Subject: Motorised camera for lecture rooms

Hello,

We sell presentation equipment under our own brand to schools, churches and small firms, and have it made under contract. Many customers have nobody to stand behind a camera. We need a motorised pan-tilt-zoom video camera, 20,000 a year, at no more than US$ 210 each, boxed.

It must give Full HD with 20x optical zoom. It pans 170 degrees each way at up to 120 deg/s, and tilts from 30 down to 90 up at up to 80 deg/s. At full zoom a slow move must not jerk visibly, and the picture must sit level within half a degree.

It stands on a desk or tripod, or hangs upside down from a ceiling bracket. The mount is a 1/4-20 UNC screw with a 5 mm locating pin 14 mm in front of it (ISO 1222). Installers also want a second 1/4-20 point for a safety wire. With the head level, keep it within 250 mm wide, 220 deep and 200 high, and under 1.6 kg. People grab these things: a hand pressing down on the head with 100 N, in the middle or on the front edge, must do no lasting damage.

At the back we need a 5.5 x 2.1 power jack, USB 3.0 type B, HDMI, RJ45, two 8-pin mini-DIN, 3.5 mm audio and a two-pole RS485 terminal. All must take ordinary moulded plugs at once, and those cables must not drag when the camera turns. It runs on 12 V and draws at most 23 W. It must also obey our infrared remote and show a status light at the front. Rooms are 0 to 40 °C, often with a microphone nearby, so it must be quiet at rest.

Our contract maker is a mid-sized camera assembler. Tooling has to pay for itself within two years, and the line is semi-skilled, so no parts may be matched or fitted to each other by hand.

Regards,
Product management

The designer's answer:

## What zoom and hands ask for

A 20x lens block reaches 98 mm focal length. On an image about 5.6 mm wide that is a view of 5.6/98 rad = 3.3°, so small angular errors show.

The head's front edge is √(55.5² + 35.8²) = 66 mm from the tilt axis. With the head 30° down, that edge lies almost level with the axis, and 100 N on it gives 6.6 N m. No small motor holds that, so stops must take it.

Since the camera also hangs, its weight runs through metal from the lens cradle to the mount: tilt shaft, arm frame, spindle, chassis, four posts, bottom plate, tripod nut. The head's plastic shell passes a hand's push to the cradle through three screws, and on a desk the plastic bowl stands on its feet; the arm's shells only cover.

## Eight plugs set the base, the swinging head sets the height

The sockets, spaced for moulded plugs, need a recess 117 mm wide, 58 mm behind the pan axis. The base becomes an oval of 220 x 190 mm, with the main board low inside.

The head is 71.6 mm across and 113.5 long. Its rear corner swings at 67.6 mm. With the tilt axis at 140.5 and the deck at 68.5, 4.4 mm stays free. The level head's top is at 140.5 + 35.8 = 176.3 mm.

| Choice | Taken | Alternative, and why it loses |
|---|---|---|
| Base | oval, wider than the turntable | round, as wide as the turntable (131 mm): 58 mm behind the axis it is only 61 mm wide |
| Head support | one arm | two arms leave 50 N on each side instead of 674 N on one bearing, but add a frame, bearings and two shells; the price decides |
| Drive | stepper and toothed belt | direct: one 1.8° step is over half the picture; spur gears: 0.1 mm of backlash at 25 mm radius is 0.23°, 7 % of it |
| Leads | twist inside hollow shafts | slip rings serve endless turning, which nobody asked for, and cost more |
| Tilt pulley | zinc, with stop dogs | acetal yields near 65 MPa; the dogs see more |

## Holding a head from one side

The tilt shaft runs in two 12 x 24 x 6 bearings, 8 mm between centres. With 100 N on the lens axis, 53.9 mm from the outer bearing, the inner one carries 100 × 53.9/8 = 674 N, about half its static rating; at a tilt stop, the dogs' force raises that to about 830 N, still under six tenths. The shaft, 12 mm outside and 9 inside, sees 100 × 45.9/116 mm³ = 40 MPa; even tripled by the notch at its shoulder, that stays below the 275 MPa or so at which 6061-T6 yields. The arm frame's two ribbed strips beside the motor window see about 100 × 52/90 mm³ = 58 MPa, and about 3 more with the load on the front edge; A380 yields near 160.

The pan spindle has two 20 x 32 x 7 bearings, 10 mm between centres. The front-edge load puts 6.6 N m/10 mm = 660 N on each, under a third of their static rating. Wave washers preload both joints, so nobody fits shims. The pan's 33 N exceeds the 7 N of the turning parts, so nothing drops when the camera hangs.

## Moving a 3.3° picture

| | Pan | Tilt |
|---|---|---|
| Needed | about 0.7 kg at 50 mm radius, to 120 deg/s in 0.1 s: 0.04 N m | 0.36 kg, 5 mm out of balance: 0.018 N m, plus about 0.007 to accelerate |
| Motor, holding | 0.14 N m | 0.06 N m |
| Belt | 16 to 80 teeth, 5:1 | 16 to 64 teeth, 4:1 |
| At the joint, peak / rated | 0.7 / 0.35 N m | 0.24 / 0.12 N m |
| Motor speed | 100 rpm | 53 rpm |

The margin is large because the ratios are chosen for resolution. A full pan step is 0.36°, and the driver divides it by 256. At rest 40 % of the current keeps 0.1 N m on the tilt, five times what the head needs, so there is no brake.

A flag on each pulley shades a slotted switch on one side of home, which tells the controller which way to turn. Counting steps from there saves two encoders.

Hard stops lie 2.5° past each limit. For pan, a screw head under the turntable meets a chassis post at 44 mm radius. For tilt, two dogs in the pulley meet one on the frame's hub at 16.1 mm: 6.6 N m/16.1 mm = 410 N. I estimate 110 to 140 MPa in the zinc, still to be tested.

## A level horizon without adjustment

Pins locate every piece between shaft and sensor. The worst plays add up:

- cradle on the shaft's spigots: 0.04/15.4 = 0.15°
- lens block in the cradle: 0.05/43 = 0.07°
- sensor board on the lens block: 0.05/29.5 = 0.10°

Together that is 0.31°. Plain screw clearance would use up the half degree at the first joint.

## Leads through two turning joints

One 1.9 mm micro-coaxial harness carries video, control and power for the head. It runs through the tilt shaft, down the arm, where the tilt motor's and tilt switch's leads join it, and through the pan spindle. At each joint a slit acetal guide stands still inside the turning shaft, and the leads twist above or beside it. They are threaded plug first, then pushed into the guides from the side. The rear sockets stay in the base, so outside cables never move.

## Materials and processes at 20,000 a year

| Pieces | Material | Process, and what it asks |
|---|---|---|
| Bowl, cover, arm shell, deck, head shells | ABS | injection moulding; walls near 2 mm, draft, screws out of sight |
| Infrared window; light pipe | dark PC; acrylic | injection moulding |
| Pan chassis, arm frame | aluminium A380 | die casting; only seats, holes and faces machined |
| Spindle, tilt shaft, spacers | aluminium 6061-T6 | turning; journals concentric |
| Pan pulley, cable guides | acetal | injection moulding |
| Tilt pulley | zinc | die casting; dowel holes reamed |
| Bottom plate, motor plates, keepers, clamp ring | galvanised steel DX51D | stamping; flat, no plating afterwards |
| Connector panel | steel DC01 | stamping, one bend, paint |
| Lens cradle | steel S355, 3 mm | stamping, reamed, zinc plated |
| Turntable disc | aluminium 5052-H32 | stamping |

Lens block, motors, belts, bearings, pinions, sockets, posts, clinch nuts and screws are bought.

The video processor's 2 W pass through a silicone pad and an aluminium spreader into the bottom plate. There is no fan.

## Building and opening it

1. Chassis, bearings, pan switch and base cover are joined.
2. The arm is built apart: frame, shaft, pulley, motor, tensioned belt, disc, spindle, then both shells.
3. The arm drops into the chassis. Washer, retaining ring, pulley, motor and belt follow from below, then posts and cable guide.
4. The floor, with main board and sockets, is plugged in while it hangs 40 mm low, then screwed to the posts; the bowl covers it from below.
5. The head is assembled last and snapped shut.

For service, the screws of deck and arm shell turn over a hole and a notch in the chassis.

## Check against the brief

| Target | Verdict |
|---|---|
| 250 x 220 x 200 mm | met: 220 x 190 x 176 |
| 1.6 kg | to be weighed; 1.35 kg is budgeted |
| Full HD, 20x zoom | met by the bought lens block and an image sensor of 1920 x 1080 pixels; picture to be tested |
| Pan ±170°, tilt −30 to +90° | met; stops 2.5° beyond |
| 120 and 80 deg/s | torque suffices; to be timed |
| No jerk at full zoom | a microstep is 0.36°/256 = 0.0014° in pan and 0.45°/256 = 0.0018° in tilt, a pixel 3.3°/1920 = 0.0017°; how evenly the motors step is to be tested, and if it shows, motors or belt ratios must change |
| Level within 0.5° | plays give 0.31°; machining errors and the sensor's soldering come on top and may take 0.19°: their tolerances are still to be added up, and the picture is to be tested |
| 100 N on the head | bearings, shaft and the frame's strips hold by calculation; the rest of the path, such as head shells, stop dogs and bottom plate, has yet to be worked out in full and to be tested; loose on a desk, it tips only at 132 N on the front edge |
| ISO 1222 mount, pin, second point | met; second socket 25 mm to the side |
| Eight sockets, all plugs in, no drag | no drag: met; plugs up to 11 mm wide (power), 16 (USB), 14 (RJ45), 21 (HDMI) and 13 (mini-DIN) fit together, with as little as 0.5 mm between them; common cables to be tested |
| Remote and status light | receiver, window, LED and light pipe are provided; range to be tested |
| 12 V, 23 W | estimated at 23 W with all motors running, which leaves no margin; to be tested, and the motors' current must come down if it draws more |
| 0 to 40 °C, quiet at rest | no fan; the temperatures inside in a 40 °C room are not worked out yet; they and the noise are to be tested |
| 20,000 a year, tools paid in two years | processes suit the volume; payback not costed |
| No hand fitting | met; the belts are tensioned by sliding their motors |
| US$ 210 | not costed; one arm, no encoders, no slip rings and no brakes serve it |

A hand also sets the feet. Standing loose on a desk with its head down, the camera would tip at about 35 N on the head's front edge if they reached 48 mm from the pan axis, 13.2 N × 48 mm/(66 − 48 mm), and a fall may damage it or hurt somebody. So the bowl's underside is wide enough for feet that reach 60 mm both in front and behind, which takes 13.2 N × 60 mm/(66 − 60 mm) = 132 N. To the sides they reach 70 mm, past the edge.

Trade-offs I accept:
- A hard push makes a motor slip, and the position is lost until the axis homes again.
- The tilt belt has no hatch; retensioning means taking off the head and opening base and arm.
- The motors' screws pass through the rubber dampers, which therefore only soften ringing.
- The reamed cradle and dowelled shafts cost more than plain ones; the cradle buys the level picture, and the dowels keep the home flags in place and carry the tilt stops' load.

design.py (build123d, millimetres) builds the pieces and their assembly, and ends with product, the parts list, where each made piece names the folder of its shop programs. Its other words: bodies: what moves as one, the first standing still; joins: how the copies of a body hold; joints: a tree, each at 0 in the pose drawn; stops: copies that meet at the end of a range; couples: gears, screws, belts and cables; cables: drawn only; order: each copy with the way it comes from, and how far; show: about six seconds of the product at work; yearly: how many are made in a year; spec: the ratings, loads, sizes and flows of such a product; drives: what moves each axis; tools: tool points with their payload. Part 1 of 4:

FILE: design.py
"""Single-arm pan-tilt-zoom video camera: oval base, turntable with arm, tubular head."""
import functools
import itertools
import math

from build123d import *


# ---------------------------------------------------------------- axes
TILT_Z = 140.5  # height of the tilt axis; the pan axis is z
LENS_X = -2  # the lens axis passes this far from the pan axis
PAN_RANGE = (-170, 170)
TILT_RANGE = (-30, 90)
OVERRUN = 2.5  # degrees from each limit to its hard stop

# ---------------------------------------------------------------- mouldings
WALL = 2
SEAM = 0.15  # gap between two shells
DRAFT, SHUT_OFF = 1, 3  # degrees on bosses, and where the halves of a mould slide shut on each other
ROOT_R = 0.6  # at the foot of cast bosses and ribs
GATE_POCKET = (1.4, 7, 0.6)  # where a gate lies in a seam, a pocket behind the other piece's skin clears its vestige: height, width and depth
BOSS_D, PILOT_D, CLEAR_D = 6, 2.3, 3.4  # boss, pilot hole and clearance hole of a 2.9 screw for plastics
DOWEL_D, DOWEL_L, DOWEL_GRIP, DOWEL_PLAY = 2.5, 8, 0.02, 0.05  # ISO 2338; it is pressed into one piece and slips into the other

# ---------------------------------------------------------------- base
OVAL, REAR_FULLNESS = 2.12, -0.15  # fullness of the base's plan, where 2 is an ellipse, and what the longer rear half adds to it
BOWL_Z, BOWL_H, BOWL_WALL = 3, 36, 2.4  # underside, rise of the side's quarter ellipse, wall
BOWL_FLAT, BOWL_FULL = (96, 79, 92), (110.7, 88.3, 102.3)  # half width, and depth before and behind the pan axis: at the underside, and where the side stands upright
DOME = [(22, 118.5, 103, 117, OVAL), (28, 109.4, 95.4, 109.4, OVAL), (34.5, 98.8, 88, 101, 2.22), (39, 91, 82.8, 90, 2.3),
        (43.5, 82.4, 76.6, 80.5, 2.3), (47, 74, 70.4, 72, 2.25), (50.5, 59, 58.5, 58.5, 2.15)]  # the cover: z, half width, depth before and behind, fullness
BASE_ROOM = (-130, 130), (-125, 125)  # x and y that take in the whole base
COVER_WALL = 2.2
LIP, LIP_R = 1.4, 0.7  # the bowl's lip round the cover: its width, and the blend on its outer edge
COLLAR_R, COLLAR_TOP = 61.5, 53  # the cover's collar inside the turntable's skirt
WINDOW_W, WINDOW_TOP, WINDOW_END, WINDOW_LOW = 81, 28.7, 18.5, 15  # infrared window: width, top, bottom at the ends and in the middle
WINDOW_T, WINDOW_LEDGE = 1.1, 3
WINDOW_TAB, WINDOW_TAB_AT, WINDOW_TAB_Y = (1, 3), (36.5, 23.5), -79.5  # the window is gated on a tab that reaches into the opening behind it: section, x and z, and end
LIGHT_W, LIGHT_D, LIGHT_Y = 15.4, 2.2, -76.2  # status light
FOOT_AT = [(-60, -53.5), (-69, 53.5), (60, -53.5), (69, 53.5)]  # they bear 60 before and behind the pan axis, so that a hand on the head doesn't tip the camera
FOOT_D, FOOT_H, FOOT_BOSS_D = 15, 1.5, 16.5

# ---------------------------------------------------------------- turntable and arm
SKIRT_Z, SKIRT_R, ARM_TAPER = 51.5, 65.5, 1.55  # lower edge, its radius, and the lean of the outer wall in degrees
RIM, DECK_SEAM = 4.5, 0.25  # from the outer wall to the seam, and the seam's width
BLEND_R = 1  # on the edges of rim, bevel and crown
# The inner face from the deck's middle up the arm: x and z of the face, x and z of the bevel's outer edge, half width of the face.
SWEEP = [(0, 68.5, 0, 66.3, 51.5), (8, 68.5, 8, 66.3, 50.9), (15, 68.8, 15.2, 66.5, 49.3), (22, 69.8, 22.7, 66.9, 46.6),
         (28, 72, 30.1, 68, 43.3), (33, 76.4, 39.5, 70.6, 39.8), (35.8, 82.5, 46, 78, 37.6), (37.1, 91, 48.5, 89.6, 36.5),
         (37.7, 102, 49.1, 102, 35.8), (38, 116, 49.2, 116, 35.2), (38.2, 130, 49.4, 130, 34.3), (38.4, 142, 49.8, 142, 33),
         (38.6, 151, 50.4, 151, 31.4), (38.7, 158, 51.3, 158, 29.4), (38.8, 163.5, 52.8, 163.5, 26.4), (38.9, 168, 55.4, 168, 21.2),
         (39, 171, 58.5, 171, 14.5)]
# The inner face rolls over into the arm's top in a barrelled shoulder: x and z in the middle, and how far it falls back at CROWN_Y to each side.
CROWN = [(37.4, 130, 0), (38.2, 146, 0.9), (38.7, 156, 1.5), (39.8, 161.5, 1.5), (41.7, 164.6, 1.2), (45, 166.7, 0.8), (50, 167.6, 0.5), (57, 167.9, 0.5), (66, 168, 0.5)]
CROWN_Y = 28
RIM_TOP, RIM_RISE, RIM_RAMP = 169, 1.1, 2  # over the crown the outer shell stands proud of the deck: its top, and the height and width of the ramp from the seam
STRIP_X, STRIP_R, STRIP_Z, STRIP_SLOPE = 36.4, 18.8, 72, 32  # raised strip: face at the tilt axis, half width, lower end, slope of its sides
STRIP_LEAN = 0.6

# ---------------------------------------------------------------- head (along the lens axis; the tilt axis is at 0)
HEAD_FRONT, HEAD_REAR = -55.5, 58
HEAD_R, HEAD_REAR_R = 35.8, 34.8
RING_L = 5.5  # front ring
BEZEL_R, RECESS_R, OPENING_R = 34.5, 29, 20.7
RECESS_STEP, RECESS_DEPTH, BEZEL_STEPS = 1.6, 4.8, 6
SIDE_BOSS_D, SIDE_BOSS_X = 36, 35
NECK_D = 26.5  # the dark neck between side boss and arm
SLEEVE_BORE = (33.6, 32.85, 33.35)  # radius at the front, where the two cores meet, and at the rear
SPIGOT_END, FRONT_BEAD, REAR_BEAD, BEAD = -41.5, -43.5, 49.2, 0.4  # snap beads
TONGUE_W, SLIT_W, SPIGOT_PLAY = 14, 1.6, 0.1  # ring, bezel and cap each catch by two springy tongues
CAP_R, CAP_SEAT = 33.85, HEAD_REAR - 1.5  # the ledge that the rear cap lies on
BEZEL_SKIRT = (30.5, 32)
BEZEL_BACK = HEAD_FRONT + RECESS_DEPTH + 1.6

# ---------------------------------------------------------------- inside the base, all
PLATE_Z, PLATE_T = BOWL_Z + BOWL_WALL, 1.2  # bottom plate
PLATE_TOP = PLATE_Z + PLATE_T
PLATE_X, PLATE_Y = 54, (-48, 54)
FLOOR_OPENINGS = [(80, 18, -31), (80, 30, 37)]  # width, depth and middle of the openings under the plate
MOUNT_Z, MOUNT_PAD, MOUNT_RIB = 0.5, (70, 38), 1.6  # the ribbed pad between them, which a tripod or bracket bears on
TRIPOD_AT = [(0, 0), (-25, 0)]  # the second socket takes a bracket's second screw or a safety wire's eye
MOUNT_GATE, MOUNT_GATE_D = (-TRIPOD_AT[1][0], 0), 4  # the bowl is gated on this crossing of the pad's ribs
TRIPOD_PIN, TRIPOD_PIN_D = (0, -14), 5.2  # ISO 1222: a locating pin of 5, 14 before the screw
POST_AT = [(x * 32, y * 32) for x in (-1, 1) for y in (-1, 1)]
POST_L = 35
TRIPOD_SHANK = 9.5
WELL_TOP = 29  # the screws that close the base lie in wells under the feet
NICHE_X, NICHE_Y, NICHE_TOP = 58.5, 58, 29.6  # recess for the rear sockets
PANEL_X, PANEL_T, PANEL_TOP, PANEL_FOOT = 60, 1, 30.8, 43
PANEL_Y = NICHE_Y - 0.2  # its outer face
PANEL_SCREWS = [(-30, 47.5), (30, 47.5)]
STANDOFF_L, STANDOFF_D = 6, 4.2
BOARD_Z, BOARD_T = PLATE_Z + STANDOFF_L, 1.6  # main board
BOARD_TOP = BOARD_Z + BOARD_T
BOARD_REAR = PANEL_Y - 1.5
BOARD_OUTLINE = [(-28, -48), (57, -48), (57, BOARD_REAR), (-59.5, BOARD_REAR), (-59.5, 25), (-28, 25, 2)]
BOARD_SCREWS = [(-23, -43), (49, -43), (49, 30), (-48, 30), (16, 7)]
POST_CLEAR = 8.5
CHIP_AT, CHIP_SIDE, CHIP_T = (0, -24), 15, 1.3  # video processor under the board
SPREADER, PAD_T = (40, 28, 1.5), 2.5  # the pad is squeezed by 0.5
PORTS = {  # rear sockets, spaced for their plugs' overmoulds (DC 11, USB 16, RJ45 14, HDMI 21, mini-DIN 13): x, width, height, depth
    "Power jack": (-52.5, 9, 11, 14.4), "USB socket": (-38.5, 12, 12.8, 18.4), "Network socket": (-22.3, 16, 13.4, 21),
    "HDMI socket": (-3.6, 15, 6.2, 11), "Serial socket": (14.4, 14, 13, 13), "Audio jack": (42.9, 7, 6, 14),
    "RS485 socket": (52.8, 8.4, 7.2, 9)}
SERIAL_PITCH = 16
PORT_LEGS = {  # the stout legs that hold a socket in the board, as on a PJ-102AH and a USB Standard-B: x and y from its middle, and the hole
    "Power jack": [(0, -6.5, 1.6), (0, -0.5, 1.6), (-4.7, -3.5, 1.6)], "USB socket": [(-6.02, -1.1, 2.3), (6.02, -1.1, 2.3)], "Serial socket": [(-5, 1.8, 1.8), (5, 1.8, 1.8)],
    "Network socket": [(-5.7, -0.4, 3.25), (5.7, -0.4, 3.25), (-7.75, -3.45, 1.6), (7.75, -3.45, 1.6)]}
PORT_Y = PANEL_Y - 0.1  # the sockets' mouths
SMALL_T = 1.2  # the small boards
FRONT_BOARD_Z, FRONT_BOARD_Y, FRONT_BOARD_X = 33.4, (-80, -61), 18  # infrared and light board
FRONT_SCREWS = [(-14, -66), (14, -66)]
RECEIVER_AT = (-9, -76.5)
PIPE_SEAT = 39  # the light pipe's flange lies against the cover here

# ---------------------------------------------------------------- belts: GT2, 2 mm pitch
PITCH, PITCH_LINE, GROOVE, BELT_BACK = 2, 0.254, 0.75, 0.376
BELT_TOOTH = [(0.216, 0.706), (0.481, 0.471), (0.68, 0)]
PINION_TEETH = 16
PAN_TEETH, PAN_BELT, PAN_BELT_W = 80, 106, 6
TILT_TEETH, TILT_BELT, TILT_BELT_W = 64, 100, 4
TENSION = 3  # travel of each motor plate in its slots


def pitch_r(teeth):
    return teeth * PITCH / (2 * math.pi)


def centres(teeth, belt):
    """From a pulley's axis to its pinion's, with the belt taut."""
    big, small, c = pitch_r(teeth), pitch_r(PINION_TEETH), 50
    for _ in range(20):
        a = math.asin((big - small) / c)
        c = (belt * PITCH - math.pi * (big + small) - 2 * a * (big - small)) / (2 * math.cos(a))
    return c


PAN_C, TILT_C = centres(PAN_TEETH, PAN_BELT), centres(TILT_TEETH, TILT_BELT)

# ---------------------------------------------------------------- pan joint, all
SEAT_GRIP, SHAFT_PLAY = 0.01, 0.02  # both joints: outer rings are a light press (M7) and clamped by keepers; inner rings slide, so that the wave washers preload them
PAN_BEARING = (20, 23.8, 28.6, 32, 7)  # 6804: bore, over the inner ring, inside the outer ring, outside, width
PAN_SEAT, PAN_SPACER = 30.5, 3  # the shoulder under the lower bearing
PAN_HUB_R, PAN_HUB_TOP = 18.6, PAN_SEAT + 2 * PAN_BEARING[4] + PAN_SPACER
PAN_KEEPER_R, KEEPER_T = 21, 1
CHASSIS_R, CHASSIS_Z, CHASSIS_T = 57.5, 43, 2
COVER_SCREWS = [(x * 20, y * 49) for x in (-1, 1) for y in (-1, 1)]
COVER_SEAT = 47
PAN_MOTOR = (42.3, 20, 31, 22, 2, 4.5)  # NEMA 17: side, length, hole pitch, pilot, its height, corner
PAN_MOTOR_Z, PAN_DAMPER_T, PAN_PLATE_T = 28.5, 1, 1.5
PAN_PLATE_TOP = PAN_MOTOR_Z + PAN_DAMPER_T + PAN_PLATE_T
PAN_EARS = [(-44, -28), (-44, 28)]
PAN_BELT_Z, PAN_FACE = 35.7, 7
PAN_FLAG_R, FLAG_T, FLAG_SPARE = 23.3, 1.8, 2  # each flag shades its switch from home to one hard stop, and so many degrees more
PAN_FLAG_ARC = PAN_RANGE[1] + OVERRUN + FLAG_SPARE
STOP_POST_D, STOP_HEAD_D = 6, 5.5  # the pan's hard stop: a screw head under the turntable meets a post of the chassis
PAN_STOP_R = round((STOP_POST_D + STOP_HEAD_D) / 4 / math.sin(math.radians(180 - PAN_RANGE[1] - OVERRUN) / 2), 1)
SERVICE_D, SERVICE_HOLE, SERVICE_NOTCH = 8, (30, 21), -20  # turned over this hole and this notch, the deck's and the arm shell's screws come out
SPINDLE_END, SPINDLE_BORE, SPINDLE_FLANGE, SPINDLE_PILOT = 26, 10, (33, 49), 16  # flange: diameter and underside
SPINDLE_SCREWS = [(13 * math.cos(a), 13 * math.sin(a)) for a in (math.radians(45 + 90 * k) for k in range(4))]
PAN_PULLEY_SCREWS = [(7.5 * math.cos(a), 7.5 * math.sin(a)) for a in (math.radians(k) for k in (90, 220, 320))]  # uneven, to clock the flag
PAN_PULLEY_DOWELS = [(7.5 * math.cos(a), 7.5 * math.sin(a)) for a in (math.radians(k) for k in (25, 155))]
PAN_CLAMP = (9.6, 21, 1)  # the steel ring under their heads: bore, outside, thickness
SPINDLE_DOWEL = (-13, 0)  # clocks the spindle, and so the flag, to the arm
WAVE = 0.7  # fitted height of the wave washers
PAN_CIRCLIP = (19, 1.2, 2.6, 4, 3.6)  # DIN 471 20 x 1.2: groove, thickness, back, lug, gap
HOME_BOARD, HOME_SCREWS = (10, -3.8, 13.5), [(-7, 7.5), (7, 7.5)]  # half width, inner and outer edge about the switch; y points away from the axis
SWITCH = (4.2, 6.4, 5.4, 3)  # slotted optical switch: width, length, height, slot
PAN_HOME_Z = 45.5
LEAD_HOLE, LEAD_D = (0, -48), 7
GUIDE_WALL, GUIDE_SLIT, GUIDE_DRAFT = 0.9, 1.1, 0.6  # both joints: a cable guide stands still inside the turning shaft; the leads are pushed in through its slit
PAN_GUIDE_R, PAN_GUIDE_TOP, PAN_GUIDE_T = 4.3, 34, 1.2  # outside and end of its tube, and its plate
PAN_GUIDE_DISH, PAN_GUIDE_POST = (11, 0.6), (30, -15)  # radius and depth of the dish under the pulley's screws; its second post
PAN_GUIDE_RIBS = (4.8, 8, 27, 3)  # on either side of the leads: y, ends in x, and height
SPINDLE_BUSH = (8, 10, 15, 1)  # lines the spindle's upper mouth: bore, length, flange and its thickness

# ---------------------------------------------------------------- inside the turntable, all
DISC_Z, DISC_T, DISC_R = 54, 1.5, 59
DISC_TOP = DISC_Z + DISC_T
LUG_ANGLES, LUG_R, LUG_TOP = (70, 135, -70, -135), 54, 63.5
DECK_BOSSES = [(x * 21, y * 30) for x in (-1, 1) for y in (-1, 1)]
SPIGOT_D, SPIGOT_L = 4, 1.2  # two bosses of the shell and two of the deck are piloted in the disc
DECK_LIFT = 2.6  # the deck rises this far to leave the rim
LAP_Z, LAP_Y, LAP_T, LAP_LEAN = (100, 142), 37.45, 1.2, 3.8  # the deck's lip behind the shell's edge: its ends, its outer face at the lower one, thickness and lean
LAP_TIP = WALL + 0.8  # it ends this far inside the outer wall
SCALLOP_R, SCALLOP_WALL, SCALLOP_Z, SCALLOP_ANGLE = 14, 1.3, (100, 112), 16.5  # the shell is hollowed behind the tilt motor's edges; the hollows run out between these heights
CROWN_RELIEF = [(18, 40.3), (20.3, 40.55), (21.3, 40.9), (22.4, 42.4)]  # the deck's hollow round pulley and belt: radius from the tilt axis, and x
CLIP_BORE, CLIP_REACH, CLIP_T = 5.2, 7, 1.6
ARM_CLIP_X, BASE_CLIP_X, CLIP_POST_L = 22, 33, 20

# ---------------------------------------------------------------- tilt joint, all
# These pieces are drawn about the tilt axis: their x runs to the rear, their y up, and their z out through the arm.
TILT_BEARING = (12, 15.8, 20.6, 24, 6)  # 6901
TILT_SEAT, TILT_SPACER = 40.9, 2
TILT_HUB_R, TILT_HUB_END = 14.2, TILT_SEAT + 2 * TILT_BEARING[4] + TILT_SPACER
HUB_NOSE, HUB_LIP_R = (12.8, 40.1), 11  # the hub's end inside the pulley: radius and x; and the bore of its shoulder
TILT_KEEPER_R, TILT_KEEPER_TURN = 15.2, -47
WEB_X, WEB_T, WEB_TOP = 47.4, 2.5, 22  # the arm frame's upright
RIB_X, RIB_Y, RIB_W, EAR_BOSS_D = 54.6, 24.5, 4, 8.4  # its side ribs, and their bosses for the tension screws
YOKE_R, YOKE_Y = 22.5, (-14, -9, 15)  # the boss that ties the hub to both ribs: radius, the heights between which it takes in their ends, and its top
TRACK_R, TRACK_X, YOKE_POCKET = (14.7, 20.3), 52.8, (-33, 31)  # the flag's covered track in it: radii and floor; and the angles of a pocket like it
TRACK_SPARE = 3  # degrees that the flag stays short of its track's ends
# The tilt's hard stops: two dogs inside the pulley's rim meet a dog on the hub. A hand's 100 N on the front ring presses them together with 410 N.
STOP_ANGLE, HUB_DOG_ARC, PULLEY_DOG_ARC = 90, 18, 24
DOG_R, HUB_DOG_TIP, DOG_X = (14.75, 17.45), 42.7, 44  # the radii between which they overlap, the end of the hub's dog, and where their angles hold
TENON_W, TENON_H, FORK_Y, TIE_PLAY = 6, 2, 10, 0.15  # the arm shell's tab drops over a tenon on its top, and the deck cover's forks over its edge
UPPER_CLIP = (18.3, -34.8)
FOOT_Y, FOOT_TIP, FOOT_HALF, FOOT_T, FOOT_DRAFT = DISC_TOP - TILT_Z, -18, 22.5, 3.2, 0.6
TILT_MOTOR = (35.2, 11.5, 26, 22, 2, 4)  # NEMA 14, flat, with the standard's pilot of 22 x 2
TILT_DAMPER_T, TILT_PLATE_T = 1, 1
TILT_BELT_X, TILT_FACE, TILT_PINION_FLANGE = 43.5, 4.4, 0.4
TILT_FLAG_R, TILT_FLAG_T, TILT_FLAG_ARC, TILT_FLAG_END = 18.6, 1.2, OVERRUN - TILT_RANGE[0] + FLAG_SPARE, 52.2
TILT_HOME_X = 55
DRUM_D, DRUM_END, NECK_END, SHAFT_END, SHAFT_BORE = 24.5, 21.6, 36, 57.8, 9
DRUM_FLAT, FLAT_END, CABLE_SLOT = 5.5, 31.2, (5, 29.5)  # the cradle's seat on the shaft; width and end of the harness slot
CRADLE_SCREWS = [(25.3, -7.7), (25.3, 7.7)]  # along the tilt axis, and height over it
CRADLE_BORE, CRADLE_PLAY, CRADLE_SPIGOT_L = 4.6, 0.04, 1.5  # a spigot round each screw enters a reamed hole of the cradle, so that the head can't roll
TILT_PULLEY_SCREWS = [(9.5 * math.cos(a), 9.5 * math.sin(a)) for a in (math.radians(k) for k in (80, 180, 280))]  # uneven, to clock the flag
TILT_PULLEY_DOWELS = [(9.5 * math.cos(a), 9.5 * math.sin(a)) for a in (math.radians(k) for k in (130, 230))]
TILT_WEB_T, TILT_CONE_T = 1.8, 1.05  # the pulley's web, and the wall from there to its rim
HARNESS_D = 1.9
BUSH = (HARNESS_D, 32, 37)  # bore and ends of the bush that grips the harness in the shaft
TILT_GUIDE_R, TILT_GUIDE_END, TILT_GUIDE_DISC = 4, 48, 10.5  # outside and end of the guide's tube, and its disc over shaft and circlip
TILT_GUIDE_X, TILT_GUIDE_T = SHAFT_END + 0.3, 0.8  # the disc's inner face and thickness
TILT_GUIDE_FOOT, TILT_GUIDE_STRAP, TILT_GUIDE_PEG = 17.4, 6.4, 2  # radius to its screw and its peg, width of the strap between them, and the peg
TILT_CIRCLIP = (11.5, 1, 1.8, 3.3, 3.3)  # DIN 471 12 x 1

# ---------------------------------------------------------------- inside the head, all
# These pieces are drawn about the lens axis: their x runs to the arm, their y down, and their z to the rear.
CRADLE_R, CRADLE_T, CRADLE_WINDOW = 32.5, 3, 31.2
CRADLE_NOTCH = (20.2, 13.2)  # reach and width of the window's two notches for the lens's motors
SLEEVE_LUGS, SLEEVE_LUG_R, SLEEVE_LUG_L, SLEEVE_LUG_D = (90, 180, 270), 28.3, 12, 5.6  # the sleeve's screw bosses stand off its wall
LUG_RIB_T, LUG_RIB_L, LUG_RIB_SPLAY = 1.05, 17, 35  # each on two ribs, about half as thick as the wall: thickness at the tip, length at the wall, and angle
LENS_FRONT, LENS_REAR = BEZEL_BACK + 1.7, 44
LENS_SCREWS = [(x * 17.5, y * 17.5) for x in (-1, 1) for y in (-1, 1)]
SENSOR_SCREWS = [(x * 12, y * 12) for x in (-1, 1) for y in (-1, 1)]
LENS_PINS, LENS_PIN_D = [(-11, -18.5), (11, 18.5)], 2  # the lens block's pins locate it in the cradle
SENSOR_PINS, SENSOR_PIN_D = [(-7, 13), (7, -13)], 1.5  # and the sensor board on it
SENSOR_BOARD = 40
ZOOM_ROOM, ZOOM_L, ZOOM_AT = (-33, 1), 6, -29  # the zoom group's chamber, its length and where it stands
FOCUS_ROOM, FOCUS_L, FOCUS_AT = (16, 32), 4, 22

# ---------------------------------------------------------------- plugs on the boards: x, y and the way the mouth faces
SIGNAL_PLUG, MOTOR_PLUG = (6, 4.3, 2.9, 2), (10, 7.6, 4.8, 3)  # JST SH and PH: width, depth, height, plug's overhang
TILT_PLUG, HARNESS_PLUG = (8.3, 4.1, 4.3, 2), (8.6, 2.8, 1.3, 1.5)  # JST GH and micro-coaxial; like the SH, they pass the shafts' bores plug first
LENS_SOCKET, FLEX_W, FLEX_T = (12.2, 5.7, 2, 0), 9.5, 0.3  # Hirose FH12, and the flex that it takes
MAIN_PLUGS = {"harness": (55, 13, 0), "tilt home": (53, -7, 0), "tilt motor": (53, -17, 0),  # all at the board's edges, facing out
              "pan motor": (-13, -43.5, -90), "front": (0, -44, -90), "pan home": (12, -44, -90)}
LOOP_X, LOOP_Y = 80, -68  # the leads turn back to their plugs out here, and so reach them while the floor is held 40 below its place
HOME_PLUG, FRONT_PLUG = (0, 10.3, 90), (0, -64.5, 90)
SENSOR_PLUGS = {"harness": (18, 0, 0), "lens": (-16.5, 0, 180)}


# ================================================================ helpers
def tan(degrees):
    return math.tan(math.radians(degrees))


def polar(r, degrees):
    return r * math.cos(math.radians(degrees)), r * math.sin(math.radians(degrees))


def turned(profile):
    """A solid of revolution about z from (r, z) points; a third number rounds that corner."""
    with BuildPart() as solid:
        with BuildSketch(Plane.XZ):
            add(outline(profile))
        revolve(axis=Axis.Z)
    return solid.part


def outline(points):
    """A face from (x, y) points; a third number rounds that corner."""
    ring = [p[:2] for p in points]
    clockwise = sum(a[0] * b[1] - a[1] * b[0] for a, b in zip(ring, ring[1:] + ring[:1])) < 0
    with BuildSketch() as face:
        Polygon(*(ring[::-1] if clockwise else ring), align=None)
        for x, y, r in (p for p in points if len(p) == 3):
            fillet(face.vertices().sort_by_distance((x, y, 0))[0], r)
    return face.sketch


def peg(d, tip, root, at=(0, 0), draft=DRAFT):
    """A drafted boss or core pin along z, d across at its tip."""
    wide = d / 2 + abs(root - tip) * tan(draft)
    return Pos(*at) * turned([(0, tip), (d / 2, tip), (wide, root), (0, root)])


def cast_boss(d, tip, face, at=(0, 0), draft=2):
    """A drafted boss that blends into the face it stands on."""
    wide, sunk = d / 2 + abs(face - tip) * tan(draft), face + math.copysign(0.3, face - tip)
    return Pos(*at) * turned([(0, tip), (d / 2, tip), (wide, face, ROOT_R), (wide + ROOT_R + 0.1, face), (wide + ROOT_R + 0.1, sunk), (0, sunk)])


def cast_rib(length, width, tip, face, at, turn=0, draft=3):
    """A drafted rib along x that blends into the face it stands on; its ends lie in bosses or other ribs."""
    wide, sunk = width / 2 + abs(face - tip) * tan(draft), face + math.copysign(0.3, face - tip)
    side = [(width / 2, tip), (wide, face, ROOT_R), (wide + ROOT_R + 0.1, face), (wide + ROOT_R + 0.1, sunk)]
    with BuildPart() as rib:
        with BuildSketch(Plane.YZ):
            add(outline(side + [(-p[0], *p[1:]) for p in side[::-1]]))
        extrude(amount=length / 2, both=True)
    return Pos(*at) * Rot(0, 0, turn) * rib.part


def rod(d, z0, z1, at=(0, 0)):
    return Pos(*at, min(z0, z1)) * Solid.make_cylinder(d / 2, abs(z1 - z0))


def block(xs, ys, zs):
    return Pos(min(xs), min(ys), min(zs)) * Solid.make_box(*(abs(b - a) for a, b in (xs, ys, zs)))


def wedge(w, d, tip, root, at=(0, 0), draft=DRAFT, r=0):
    """A drafted rectangular rib or pocket along z, w by d at its tip."""
    grow = abs(root - tip) * tan(draft)
    with BuildPart() as solid:
        for z, more in ((tip, 0), (root, grow)):
            with BuildSketch(Plane.XY.offset(z)):
                with Locations(at):
                    RectangleRounded(w + 2 * more, d + 2 * more, r + more) if r else Rectangle(w + 2 * more, d + 2 * more)
        loft(ruled=True)
    return solid.part


# ================================================================ outer bodies
def oval(z, half, front, rear, fullness):
    """A section of the base: an egg, a little fuller than an ellipse."""
    points = []
    for x, y in (polar(1, 90 + 15 * k) for k in range(24)):
        depth, n = (rear, fullness + REAR_FULLNESS) if y > 0 else (front, fullness)
        reach = (abs(x) ** n + abs(y) ** n) ** (-1 / n)
        points.append((half * x * reach, depth * y * reach, z))
    return Wire([Edge.make_spline(points, periodic=True, parameters=list(range(25)))])


@functools.cache
def bowl_body(inset=0):
    """The base's lower body, or what lies inset inside it."""
    rows = []
    for t in (math.radians(8 + 11 * k) for k in range(9)):
        rows.append([(BOWL_H - inset) * (1 - math.cos(t)), *(flat + (full - inset - flat) * math.sin(t) for flat, full in zip(BOWL_FLAT, BOWL_FULL))])
    rows[-1][0] += inset / 4
    return Solid.make_loft([oval(BOWL_Z + inset + z - rows[0][0], *plan, OVAL) for z, *plan in rows])


@functools.cache
def dome_body(inset=0):
    """The base's upper body, or what lies inset under it."""
    return Solid.make_loft([oval(z - 0.84 * inset, *(size - 0.5 * inset for size in plan), n) for z, *plan, n in DOME])


def wall_r(z):
    return SKIRT_R - (z - SKIRT_Z) * tan(ARM_TAPER)


def arm_cone(inset, low=SKIRT_Z, high=180):
    return Rot(0, 0, 180) * turned([(0, low), (wall_r(low) - inset, low), (wall_r(high) - inset, high), (0, high)])


def creases(body, low):
    """The edges above a height at which two faces meet at an angle."""
    def angle(edge):
        normals = [face.normal_at(edge @ 0.5) for face in body.faces() if edge in face.edges()]
        return normals[0].get_angle(normals[-1])
    return [edge for edge in body.edges() if (edge @ 0.5).Z > low and angle(edge) > 8]


def strip_body(inset):
    """The raised strip on the arm's inner face."""
    face = Plane((STRIP_X + inset, 0, TILT_Z), x_dir=(0, 1, 0), z_dir=(1, 0, -tan(STRIP_LEAN)))
    low = STRIP_Z - TILT_Z
    with BuildPart() as strip:
        for depth in (0, 5):
            r = STRIP_R - inset * tan(45 - STRIP_SLOPE / 2) + depth * tan(STRIP_SLOPE)
            x, y = polar(r, STRIP_LEAN)
            foot = x + (y - low) * tan(STRIP_LEAN)
            with BuildSketch(face.offset(depth)):
                with BuildLine():
                    Polyline((-x, y), (-foot, low), (foot, low), (x, y))
                    ThreePointArc((x, y), (0, r), (-x, y))
                make_face()
        loft(ruled=True)
    return strip.part


def over_crown(inset):
    """All that lies before and over the deck cover's shoulder."""
    middle, sections = [Vector(x, 0, z) for x, z, _ in CROWN], []
    inward = [(b - a).normalized().cross(Vector(0, -1, 0)) for a, b in zip([middle[0], *middle], [*middle[1:], middle[-1]])]
    steps = [0, *itertools.accumulate((b - a).length for a, b in zip(middle, middle[1:]))]
    for side in (-1.5, 0, 1.5):
        line = [point + (0, side * CROWN_Y, 0) + way * (inset + back * side**2) for point, way, (*_, back) in zip(middle, inward, CROWN)]
        corners = [line[-1], (line[-1].X, line[0].Y, 190), (25, line[0].Y, 190), (25, line[0].Y, line[0].Z), line[0]]
        sections.append(Wire([Edge.make_spline(line, parameters=steps), *Wire.make_polygon(corners, close=False).edges()]))
    return Solid.make_loft(sections)


def over_rim():
    """All that lies over the outer shell's top."""
    seam, low = wall_r(RIM_TOP) - RIM, RIM_TOP - 2 * RIM_RISE
    return Rot(0, 0, 180) * turned([(0, low), (seam - RIM_RAMP, low), (seam + RIM_RAMP, RIM_TOP, 3), (80, RIM_TOP), (80, 190), (0, 190)])


@functools.cache
def arm_blank(inset):
    """Turntable and arm as one body with sharp edges and no top yet, or the room inset inside it."""
    edges = [math.sqrt(wall_r(row[3]) ** 2 - row[2] ** 2) for row in SWEEP]
    sections = []
    for k, (x, z, ex, ez, half) in enumerate(SWEEP):
        depth = math.hypot(ex - x, ez - z)
        slope = math.atan2(depth, edges[k] - half)
        i, j = max(k - 1, 0), min(k + 1, len(SWEEP) - 1)
        narrowing = (edges[j] - edges[i]) / math.dist(SWEEP[i][:2], SWEEP[j][:2]) * (z > TILT_Z)
        y = half - inset * (math.hypot(1, narrowing * math.sin(slope)) - math.cos(slope)) / math.sin(slope)
        side = [(y, inset), (y + 1.4 * (edges[k] - half), inset + 1.4 * depth), (y + 1.4 * (edges[k] - half), 50)]
        if k == 0:
            deck = [(0, z - inset), *((r, z - d) for r, d in side), (0, z - 50)]
        sections.append(Wire.make_polygon([(x + d * (ex - x) / depth, v, z + d * (ez - z) / depth) for v, d in side + [(-v, d) for v, d in side[::-1]]]))
    with BuildPart() as blank:
        with BuildSketch(Plane.YZ):
            add(outline(deck))
        revolve(axis=Axis.Z, revolution_arc=180)
        add(Solid.make_loft(sections))
        add(arm_cone(inset, SKIRT_Z - inset), mode=Mode.INTERSECT)
    return blank.part


def in_deck(edge):
    x, y, z = edge @ 0.5
    return math.hypot(x, y) < wall_r(z) - RIM


@functools.cache
def arm_body(inset=0):
    """The body that the deck cover is part of, or the room inset inside it."""
    with BuildPart() as body:
        add(arm_blank(inset))
        add(over_crown(inset), mode=Mode.SUBTRACT)
        fillet([edge for edge in creases(body.part, SKIRT_Z + 1) if in_deck(edge)], BLEND_R)
        add(strip_body(inset))
    return body.part


@functools.cache
def shell_body(inset=0):
    """The body that the outer shell is part of, or the room inset inside it."""
    with BuildPart() as body:
        add(arm_blank(inset))
        add(Pos(0, 0, -inset) * over_rim(), mode=Mode.SUBTRACT)
        if not inset:
            fillet([edge for edge in creases(body.part, SKIRT_Z + 1) if not in_deck(edge)], BLEND_R)
    return body.part


WINDOW_REACH = 105


def window_prism(grow=0):
    """The infrared window's outline, run through the bowl's front."""
    half, top = WINDOW_W / 2 + grow, WINDOW_TOP + grow
    with BuildPart() as prism:
        with BuildSketch(Plane.XZ.offset(60)) as face:
            with BuildLine():
                Polyline((-half, WINDOW_END - grow), (-half, top), (half, top), (half, WINDOW_END - grow))
                ThreePointArc((half, WINDOW_END - grow), (0, WINDOW_LOW - grow), (-half, WINDOW_END - grow))
            make_face()
            fillet(face.vertices().group_by(Axis.Y)[0], 5.5 + grow)
            fillet(face.vertices().group_by(Axis.Y)[-1], max(1.5 + grow, 1))
        extrude(amount=WINDOW_REACH - 60)
    return prism.part


def sleeve_r(y):
    return HEAD_R + (HEAD_REAR_R - HEAD_R) * (y - HEAD_FRONT - RING_L) / (HEAD_REAR - HEAD_FRONT - RING_L)


# ================================================================ base
def niche_trough(grow=0):
    return wedge(2 * (NICHE_X + grow), 70, NICHE_TOP + grow, -1, (0, NICHE_Y + 30), SHUT_OFF)


def niche_body(grow=0):
    """The recess for the rear sockets; grown, the hood round it."""
    return niche_trough(grow) & Pos(0, NICHE_Y) * Rot(-0.6, 0, 0) * block((-99, 99), (0, 60), (-2, 40))


def niche_mouth():
    """The opening between the bowl's floor and the hood, which the panel closes."""
    with BuildPart() as mouth:
        with BuildSketch(Plane.YZ):
            add(outline([(NICHE_Y - 1.6, -1), (NICHE_Y + 4, -1), (NICHE_Y + 4, NICHE_TOP), (NICHE_Y + 0.1, NICHE_TOP)]))
        extrude(amount=2 * NICHE_X, both=True)
        add(niche_trough(), mode=Mode.INTERSECT)
    return mouth.part


def window_cut():
    """The infrared window's recess and the opening behind it."""
    return (window_prism(0.2) - bowl_body(WINDOW_T + 0.1)) + (window_prism(-WINDOW_LEDGE) - bowl_body(BOWL_WALL + 0.2))


def well(at):
    """The tube under a foot, and the hole in it."""
    return peg(9.4, WELL_TOP, BOWL_Z + 1, at, 0.5), peg(6.2, WELL_TOP - WALL, -1, at, 0.5) + rod(CLEAR_D, WELL_TOP - 3, WELL_TOP + 1, at)


def floor_opening():
    with BuildPart() as openings:
        add([wedge(w, d, PLATE_Z + 0.5, -1, (0, y), r=5) for w, d, y in FLOOR_OPENINGS])
        add([*(peg(TRIPOD_SHANK + 0.5, PLATE_Z + 0.5, -1, at) for at in TRIPOD_AT), peg(TRIPOD_PIN_D, PLATE_Z + 0.5, -1, TRIPOD_PIN, 0.5)])
    return openings.part


def mount_pad():
    """The rim, ribs and bosses that stand under the floor, level with the tripod nuts' mouths."""
    (w, d), root = MOUNT_PAD, BOWL_Z + 0.5
    with BuildPart() as pad:
        add(wedge(w, d, MOUNT_Z, root, draft=3, r=6))
        add(wedge(w - 2 * MOUNT_RIB - 0.3, d - 2 * MOUNT_RIB - 0.3, root, MOUNT_Z, draft=3, r=6 - MOUNT_RIB), mode=Mode.SUBTRACT)
        add([wedge(w - MOUNT_RIB, MOUNT_RIB, MOUNT_Z, root), *(wedge(MOUNT_RIB, d - MOUNT_RIB, MOUNT_Z, root, (k * TRIPOD_AT[1][0], 0)) for k in (-1, 0, 1))])
        add([*(peg(TRIPOD_SHANK + 4, MOUNT_Z, root, at, 3) for at in TRIPOD_AT), peg(TRIPOD_PIN_D + 3.4, MOUNT_Z, root, TRIPOD_PIN, 3), peg(MOUNT_GATE_D, MOUNT_Z, root, MOUNT_GATE, 3)])
    return pad.part


def bowl_top():
    """All that lies over the bowl's lip and over the ledge for the cover."""
    sky = block(*BASE_ROOM, (25, 60))
    return (sky - dome_body()) + ((bowl_body(LIP) & sky) - dome_body(COVER_WALL + 0.1))


def bowl_shell():
    """The bowl without its window."""
    with BuildPart() as bowl:
        add(bowl_body())
        add(bowl_top(), mode=Mode.SUBTRACT)
        split(bisect_by=Plane.YZ)
        fillet(max(bowl.edges(), key=lambda edge: edge.length), LIP_R)
        mirror(about=Plane.YZ)
        add(bowl_body(BOWL_WALL) - niche_body(WALL), mode=Mode.SUBTRACT)
        add(mount_pad())
        add([niche_body(), niche_mouth(), floor_opening()], mode=Mode.SUBTRACT)
        for at in FOOT_AT:
            tube, hole = well(at)
            add([tube, peg(FOOT_BOSS_D, FOOT_H, PLATE_Z - 0.3, at, 15)])
            add(hole, mode=Mode.SUBTRACT)
    return bowl.part


def make_base_bowl():
    with BuildPart() as bowl:
        add(bowl_shell())
        add(window_cut(), mode=Mode.SUBTRACT)
    return bowl.part


def light_slot(grow, low):
    return wedge(LIGHT_W + 2 * grow, LIGHT_D + 2 * grow, 46, low, (0, LIGHT_Y), draft=0.5, r=0.5 + grow)


def cover_plan():
    """All that lies outside the bowl's lip."""
    return block(*BASE_ROOM, (15, 41)) - bowl_body(LIP + SEAM)


def cover_bosses():
    """What hangs under the base cover."""
    with BuildPart() as bosses:
        for at in FOOT_AT:
            add(peg(BOSS_D, WELL_TOP, 50, at))
        for at in FRONT_SCREWS:
            add(peg(4.6, FRONT_BOARD_Z + SMALL_T, 50, at))
        add(wedge(LIGHT_W + 3.6, LIGHT_D + 3.4, PIPE_SEAT, 46, (0, LIGHT_Y), r=1.5))
        add(dome_body(COVER_WALL / 2), mode=Mode.INTERSECT)
        for at in FOOT_AT:
            add(peg(PILOT_D - 0.1, WELL_TOP + 9.5, WELL_TOP - 1, at, 0.5), mode=Mode.SUBTRACT)
        for at in FRONT_SCREWS:
            add(peg(1.6, FRONT_BOARD_Z + 9, FRONT_BOARD_Z, at, 0.5), mode=Mode.SUBTRACT)
    return bosses.part


def cover_collar():
    """The collar inside the turntable's skirt, with the tabs that lie on the chassis."""
    inner = COLLAR_R - WALL
    with BuildPart() as collar:
        with BuildSketch(Plane.XY.offset(COVER_SEAT)):
            for x, y in COVER_SCREWS:
                with Locations(Rot(0, 0, math.degrees(math.atan2(y, x))) * Pos(math.hypot(x, y) + 6)):
                    SlotCenterToCenter(12, 9)
            Circle(inner + 1, mode=Mode.INTERSECT)
            with Locations(*COVER_SCREWS):
                Circle(CLEAR_D / 2, mode=Mode.SUBTRACT)
        extrude(amount=WALL)
        add(turned([(inner - 0.1, COVER_SEAT), (COLLAR_R - 0.1, COVER_SEAT), (COLLAR_R, 49), (COLLAR_R - 0.1, COLLAR_TOP), (inner + 0.1, COLLAR_TOP)]))
    return collar.part


def make_base_cover():
    with BuildPart() as cover:
        add(dome_body() - dome_body(COVER_WALL))
        add([cover_plan(), rod(2 * COLLAR_R - WALL, 40, 60)], mode=Mode.SUBTRACT)
        add([cover_collar(), cover_bosses()])
        add(light_slot(0.1, PIPE_SEAT - 1), mode=Mode.SUBTRACT)
    return cover.part


def make_infrared_window():
    with BuildPart() as window:
        add(window_prism() & bowl_body())
        add(bowl_body(WINDOW_T), mode=Mode.SUBTRACT)
        add(Plane.XZ * wedge(*WINDOW_TAB, -WINDOW_TAB_Y, 4 - WINDOW_TAB_Y, WINDOW_TAB_AT) & bowl_body(WINDOW_T / 2))
    return window.part


def make_light_pipe():
    with BuildPart() as pipe:
        add(light_slot(0, PIPE_SEAT - 0.5) & dome_body())
        add(wedge(LIGHT_W + 3.6, LIGHT_D + 3.4, PIPE_SEAT, PIPE_SEAT - 1.5, (0, LIGHT_Y), r=1.5))
    return pipe.part


def clip_screw(x):
    return x, CLIP_REACH


def make_bottom_plate():
    with BuildPart() as plate:
        with BuildSketch():
            with Locations((0, sum(PLATE_Y) / 2)):
                RectangleRounded(2 * PLATE_X, PLATE_Y[1] - PLATE_Y[0], 4)
            with Locations(*TRIPOD_AT):
                Circle(TRIPOD_SHANK / 2, mode=Mode.SUBTRACT)
            with Locations(TRIPOD_PIN):
                Circle(TRIPOD_PIN_D / 2, mode=Mode.SUBTRACT)
            with Locations(*POST_AT, *PANEL_SCREWS):
                Circle(CLEAR_D / 2, mode=Mode.SUBTRACT)
            with Locations(*BOARD_SCREWS):
                Circle(STANDOFF_D / 2, mode=Mode.SUBTRACT)
        extrude(amount=PLATE_T)
    return plate.part


def panel_openings():
    """x, z, width and height of each socket's opening."""
    sockets = [*PORTS.values(), (PORTS["Serial socket"][0] + SERIAL_PITCH, *PORTS["Serial socket"][1:])]
    return [(x, BOARD_TOP + h / 2, w + 0.4, h + 0.4) for x, w, h, _ in sockets]


def make_connector_panel():
    inner, bend = PANEL_Y - PANEL_T, PANEL_T
    root = PLATE_TOP + PANEL_T + bend
    with BuildPart() as panel:
        with BuildSketch(Plane.YZ):
            add(outline([(PANEL_FOOT, PLATE_TOP), (PANEL_Y, PLATE_TOP, bend + PANEL_T), (PANEL_Y, PANEL_TOP), (inner, PANEL_TOP), (inner, PLATE_TOP + PANEL_T, bend), (PANEL_FOOT, PLATE_TOP + PANEL_T)]))
        extrude(amount=PANEL_X, both=True)
        fillet(panel.edges().filter_by(Axis.Z).group_by(Axis.Y)[0] + panel.edges().filter_by(Axis.Y).group_by(Axis.Z)[-1], 1)
        with BuildSketch(Plane.XZ.offset(-PANEL_Y)):
            for x, z, w, h in panel_openings():
                with Locations((x, z)):
                    RectangleRounded(w, h, 0.5)
        extrude(amount=PANEL_T, mode=Mode.SUBTRACT)
        add([rod(STANDOFF_D, PLATE_Z, root, at) for at in PANEL_SCREWS], mode=Mode.SUBTRACT)
    return panel.part

def make_heat_spreader():
    with BuildPart() as spreader:
        with BuildSketch():
            RectangleRounded(*SPREADER[:2], 2)
        extrude(amount=SPREADER[2])
    return spreader.part


def make_thermal_pad():
    with BuildPart() as pad:
        with BuildSketch():
            RectangleRounded(CHIP_SIDE, CHIP_SIDE, 1)
        extrude(amount=PAD_T)
    return pad.part


def board(shape, holes, d, thickness):
    with BuildPart() as bare:
        with BuildSketch():
            add(outline(shape))
            with Locations(*holes):
                Circle(d / 2, mode=Mode.SUBTRACT)
        extrude(amount=thickness)
    return bare.part


def square(x0, y0, x1, y1):
    return [(x0, y0), (x1, y0), (x1, y1), (x0, y1)]


HOME_OUTLINE = square(-HOME_BOARD[0], HOME_BOARD[1], HOME_BOARD[0], HOME_BOARD[2])
FRONT_OUTLINE = square(-FRONT_BOARD_X, FRONT_BOARD_Y[0], FRONT_BOARD_X, FRONT_BOARD_Y[1])
SENSOR_OUTLINE = square(*(k * SENSOR_BOARD / 2 for k in (-1, -1, 1, 1)))
BOARD_POSTS = [(x, y) for x, y in POST_AT if x > 0 or y > 0]  # the posts that pass through the main board


def make_main_board():
    with BuildPart() as main:
        add(board(BOARD_OUTLINE, BOARD_SCREWS, 3.2, BOARD_T))
        add([rod(POST_CLEAR, 0, BOARD_T, at) for at in BOARD_POSTS], mode=Mode.SUBTRACT)
        for name, beside in [*((name, 0) for name in PORT_LEGS), ("Serial socket", SERIAL_PITCH)]:
            x, _, _, depth = PORTS[name]
            add([rod(d, 0, BOARD_T, (x + beside + u, PORT_Y - depth / 2 + v)) for u, v, d in PORT_LEGS[name]], mode=Mode.SUBTRACT)
    return main.part


def make_front_board():
    return board(FRONT_OUTLINE, FRONT_SCREWS, 2.4, SMALL_T)


def make_home_board():
    return board(HOME_OUTLINE, HOME_SCREWS, 2.2, SMALL_T)


def make_sensor_board():
    with BuildPart() as sensor:
        add(board(SENSOR_OUTLINE, SENSOR_SCREWS, 2.2, BOARD_T))
        add([rod(SENSOR_PIN_D + DOWEL_PLAY, 0, BOARD_T, at) for at in SENSOR_PINS], mode=Mode.SUBTRACT)
    return sensor.part


# ================================================================ pan joint
PAN_HOME_SCREWS = [(-x, -PAN_FLAG_R - y) for x, y in HOME_SCREWS]
PAN_KEEPER_SCREWS = [(-PAN_KEEPER_R, 0), (PAN_KEEPER_R, 0)]
CLIP_POSTS = [clip_screw(BASE_CLIP_X), PAN_GUIDE_POST]
POST_TOP, POST_HOLES = PLATE_TOP + POST_L, POST_AT + CLIP_POSTS
PAN_GUIDE_Z = POST_TOP - CLIP_POST_L - PAN_GUIDE_T  # the underside of the guide's plate
STOCK = 0.3  # left on the castings where they are machined


def chassis_casting():
    """The pan chassis as it leaves the die."""
    top, seat = CHASSIS_Z + CHASSIS_T, PAN_BEARING[3] / 2
    with BuildPart() as chassis:
        add(turned([(0, CHASSIS_Z), (CHASSIS_R - 2, CHASSIS_Z, 0.8), (CHASSIS_R - 1.8, CHASSIS_Z - 2.5), (CHASSIS_R - 0.1, CHASSIS_Z - 2.5), (CHASSIS_R, CHASSIS_Z), (CHASSIS_R - 0.1, top), (0, top)]))
        add(block((CHASSIS_R - 1.5, CHASSIS_R), (-9, 9), (CHASSIS_Z - 0.7, CHASSIS_Z + 0.7)))  # land for the gate
        add(wedge(30, 18, CHASSIS_Z, top + 1, (-PAN_C - 6, 0), 2, r=6) + wedge(30, 18, CHASSIS_Z, 39, (-PAN_C - 6, 0), 2, r=6), mode=Mode.SUBTRACT)  # room for the pinion
        add([cast_boss(2 * PAN_HUB_R - 0.6, PAN_SEAT - 1.5, CHASSIS_Z), cast_boss(2 * PAN_HUB_R - 0.2, PAN_HUB_TOP + STOCK, top)])
        add([cast_boss(6.4, PAN_HUB_TOP + STOCK, top, at) for at in PAN_KEEPER_SCREWS])
        for x, y in POST_AT:
            add(cast_rib(26, 1.8, top + 1.7, top, polar(30.5, turn := math.degrees(math.atan2(y, x))), turn))  # rib from the hub
        for at in POST_HOLES:
            add([cast_boss(6.5, POST_TOP, CHASSIS_Z, at), cast_boss(6.5, POST_TOP + 6.4, top, at)])
        for at in COVER_SCREWS:
            add([peg(6.5, CHASSIS_Z - 1, CHASSIS_Z + 0.5, at, 2), cast_boss(6.5, COVER_SEAT, top, at)])
        for at in PAN_EARS:
            add(cast_boss(6.4, PAN_PLATE_TOP, CHASSIS_Z, at))
            add(peg(3.6, PAN_PLATE_TOP + 7, top + 1, at, 3), mode=Mode.SUBTRACT)
        for at in PAN_HOME_SCREWS:
            add([cast_boss(4.6, CHASSIS_Z - 1.5, CHASSIS_Z, at), peg(4.6, PAN_HOME_Z, top - 0.5, at, 2)])
        add(cast_boss(STOP_POST_D - 0.1, DISC_Z - 0.6, top, (0, PAN_STOP_R)))  # the pan's hard stop
        add([peg(SERVICE_D, CHASSIS_Z - 0.2, top + 1, SERVICE_HOLE, 3), *(Rot(0, 0, SERVICE_NOTCH) * wedge(2 * SERVICE_D, SERVICE_D, CHASSIS_Z, z, (LUG_R + SERVICE_D / 2, 0), 2, r=3) for z in (39, top + 1))], mode=Mode.SUBTRACT)
        add(wedge(SWITCH[0] + 1.2, SWITCH[1] + 0.8, CHASSIS_Z - 0.2, top + 1, (0, -PAN_FLAG_R), 3, r=0.8), mode=Mode.SUBTRACT)
        add(peg(LEAD_D, CHASSIS_Z - 0.2, top + 1, LEAD_HOLE, 3), mode=Mode.SUBTRACT)
        add(turned([(0, 20), (seat - 1.6, 20), (seat - 1.4, PAN_SEAT + STOCK), (seat - 0.7, PAN_SEAT + STOCK), (seat - STOCK, 50), (0, 50)]), mode=Mode.SUBTRACT)
    return chassis.part


def bearing_seat(d, shoulder, mouth):
    """A bored seat with its lead-in."""
    return turned([(0, shoulder), (d / 2, shoulder), (d / 2, mouth - 0.3), (d / 2 + 0.3, mouth), (0, mouth)])


def make_pan_chassis():
    with BuildPart() as chassis:
        add(chassis_casting())
        add([rod(60, PAN_HUB_TOP, 50), bearing_seat(PAN_BEARING[3] - SEAT_GRIP, PAN_SEAT, PAN_HUB_TOP)], mode=Mode.SUBTRACT)
        add([rod(3, 25, 50, at) for at in PAN_KEEPER_SCREWS + POST_HOLES + COVER_SCREWS + PAN_EARS], mode=Mode.SUBTRACT)
        add([rod(2, 40, 50, at) for at in PAN_HOME_SCREWS], mode=Mode.SUBTRACT)
    return chassis.part


def shaft_profile(end, bore, d, groove, clip, shoulder, lead=0.4):
    """A hollow shaft from its free end to its shoulder, with the circlip's groove from clip[0] to clip[1]."""
    way = math.copysign(1, shoulder - end)
    return [(bore / 2 + 0.4, end), (d / 2 - lead, end), (d / 2, end + lead * way), (d / 2, clip[0]), (groove / 2, clip[0]), (groove / 2, clip[1]), (d / 2, clip[1]), (d / 2, shoulder)]


PAN_GROOVE = (PAN_SEAT - WAVE - PAN_CIRCLIP[1], PAN_SEAT - WAVE + 0.1)
SPINDLE_TOP, SPINDLE_SHOULDER = DISC_TOP + 2, 22.4
SPINDLE_PROFILE = shaft_profile(SPINDLE_END, SPINDLE_BORE, PAN_BEARING[0] - SHAFT_PLAY, PAN_CIRCLIP[0], PAN_GROOVE, PAN_HUB_TOP) + [
    (SPINDLE_SHOULDER / 2, PAN_HUB_TOP), (SPINDLE_SHOULDER / 2, SPINDLE_FLANGE[1]), (SPINDLE_FLANGE[0] / 2, SPINDLE_FLANGE[1]), (SPINDLE_FLANGE[0] / 2, DISC_Z),
    (SPINDLE_PILOT / 2 - 0.02, DISC_Z), (SPINDLE_PILOT / 2 - 0.02, SPINDLE_TOP - 0.4), (SPINDLE_PILOT / 2 - 0.42, SPINDLE_TOP), (SPINDLE_BORE / 2 + 0.4, SPINDLE_TOP),
    (SPINDLE_BORE / 2, SPINDLE_TOP - 0.4), (SPINDLE_BORE / 2, SPINDLE_END + 0.4)]
PAN_PULLEY_HOLE, DOWEL_HOLE = 9, 7.2
PAN_WEB_Z, SPINDLE_DOWEL_Z = SPINDLE_END - WALL, SPINDLE_FLANGE[1] + 0.5


def make_pan_spindle():
    with BuildPart() as spindle:
        add(turned(SPINDLE_PROFILE))
        add([rod(3, SPINDLE_FLANGE[1], DISC_Z, at) for at in SPINDLE_SCREWS], mode=Mode.SUBTRACT)
        add([rod(2.5, SPINDLE_END, SPINDLE_END + PAN_PULLEY_HOLE, at) for at in PAN_PULLEY_SCREWS], mode=Mode.SUBTRACT)
        add([rod(DOWEL_D - DOWEL_GRIP, SPINDLE_END, SPINDLE_END + DOWEL_HOLE, at) for at in PAN_PULLEY_DOWELS], mode=Mode.SUBTRACT)
        add(rod(DOWEL_D - DOWEL_GRIP, SPINDLE_FLANGE[1], DISC_Z, SPINDLE_DOWEL), mode=Mode.SUBTRACT)
    return spindle.part


def spacer_sizes(bearing):
    """Bore and outside of the ring between two outer rings."""
    return bearing[3] - (3 if bearing[3] > 25 else 2.5), bearing[3] - 0.1


def spacer(bearing, length):
    bore, outside = spacer_sizes(bearing)
    return turned(square(bore / 2, 0, outside / 2, length))


def make_pan_spacer():
    return spacer(PAN_BEARING, PAN_SPACER)


def make_tilt_spacer():
    return spacer(TILT_BEARING, TILT_SPACER)


def keeper(bearing, outside, reach, hole):
    """A ring with two ears that holds the outer rings in their seat."""
    with BuildPart() as ring:
        with BuildSketch() as flat:
            Circle(outside)
            SlotCenterToCenter(2 * reach, hole + 3.4)
            fillet(flat.vertices().filter_by(lambda v: abs(math.hypot(v.X, v.Y) - outside) < 0.01 and abs(v.Y) > 1), 1)
            Circle(spacer_sizes(bearing)[0] / 2 + 0.2, mode=Mode.SUBTRACT)
            with Locations((-reach, 0), (reach, 0)):
                Circle(hole / 2, mode=Mode.SUBTRACT)
        extrude(amount=KEEPER_T)
    return ring.part


def make_pan_keeper():
    return keeper(PAN_BEARING, PAN_HUB_R - 0.2, PAN_KEEPER_R, CLEAR_D)


def make_tilt_keeper():
    return keeper(TILT_BEARING, TILT_HUB_R - 0.4, TILT_KEEPER_R, 2.9)


def make_pan_clamp_ring():
    """It spreads the screws' force over the pulley's plastic web, and covers the dowels."""
    bore, outside, thickness = PAN_CLAMP
    with BuildPart() as ring:
        with BuildSketch():
            Circle(outside / 2)
            Circle(bore / 2, mode=Mode.SUBTRACT)
            with Locations(*PAN_PULLEY_SCREWS):
                Circle(2.9 / 2, mode=Mode.SUBTRACT)
        extrude(amount=thickness)
    return ring.part


def guide_slit(reach, tip, root, turn):
    """From a guide's axis outward; toward the tube's springy end it is narrower than the leads."""
    return Rot(0, 0, turn) * wedge(reach, GUIDE_SLIT, tip, root, (reach / 2, 0), SHUT_OFF)


def make_pan_cable_guide():
    """Its tube keeps the leads off spindle, pulley and clamp ring, and its dish off the screw heads."""
    (dish, sunk), (rib_y, rib_from, rib_to, rib_h) = PAN_GUIDE_DISH, PAN_GUIDE_RIBS
    low, high, lean = PAN_GUIDE_Z, PAN_GUIDE_Z + PAN_GUIDE_T, (PAN_GUIDE_TOP - PAN_GUIDE_Z) * tan(GUIDE_DRAFT)
    bore, reach = PAN_GUIDE_R - GUIDE_WALL, 2 * BASE_CLIP_X
    with BuildPart() as guide:
        add(turned([(bore, PAN_GUIDE_TOP, 0.4), (PAN_GUIDE_R, PAN_GUIDE_TOP, 0.4), (PAN_GUIDE_R + lean, high - sunk, 0.6), (dish, high - sunk), (dish + 1, high), (reach, high),
                    (reach, low), (dish + 1.3, low), (dish + 0.3, low - sunk), (bore + lean, low - sunk, 1.6)]))
        with BuildSketch(Plane.XY.offset(low - 2)) as plan:
            Circle(dish + 2.5)
            Polygon(polar(dish + 2.5, -100), *((x + 4.2, y + 4.2 * math.copysign(1, y)) for x, y in CLIP_POSTS[::-1]), polar(dish + 2.5, 87), align=None)
            fillet(plan.vertices().sort_by(Axis.X)[-2:], 3)
            with Locations(*CLIP_POSTS):
                Circle(3.1 / 2, mode=Mode.SUBTRACT)
        extrude(amount=PAN_GUIDE_TOP, mode=Mode.INTERSECT)
        add(guide_slit(reach, PAN_GUIDE_TOP, low - sunk, 180), mode=Mode.SUBTRACT)
        add([wedge(rib_to - rib_from, GUIDE_WALL, low - rib_h, low + 0.2, ((rib_from + rib_to) / 2, side * rib_y)) for side in (-1, 1)])
    return guide.part


def toothed(teeth, less=0):
    """The outline of a GT2 pulley, with a groove on x; less moves it into the metal, for draft."""
    r, mouth, side = pitch_r(teeth) - PITCH_LINE - less, 0.72 + 0.7 * less, 0.53 + 0.7 * less
    flank = [(-mouth, 0), (-side, 0.48), (0, GROOVE), (side, 0.48), (mouth, 0), (PITCH - mouth, 0)]
    edges = []
    for k in range(teeth):
        a, b, c, d, e, f = (polar(r - deep, 360 * (k + along / PITCH) / teeth) for along, deep in flank)
        edges += [Edge.make_line(a, b), Edge.make_three_point_arc(b, c, d), Edge.make_line(d, e), Edge.make_line(e, f)]
    return Face(Wire(edges))


HOME_ANGLE = -90  # where both home switches stand


def flag(r, thick, arc, root, tip):
    """The blade that shades a home switch. Its edge lies at home."""
    lean = abs(tip - root) * tan(DRAFT)
    with BuildPart() as blade:
        with BuildSketch(Plane.XZ.rotated((0, 0, HOME_ANGLE - arc))):
            add(outline([(r - thick / 2, root), (r + thick / 2, root), (r + thick / 2 - lean, tip), (r - thick / 2 + lean, tip)]))
        revolve(axis=Axis.Z, revolution_arc=arc)
    return blade.part


PAN_TEETH_Z = PAN_BELT_Z - PAN_FACE / 2
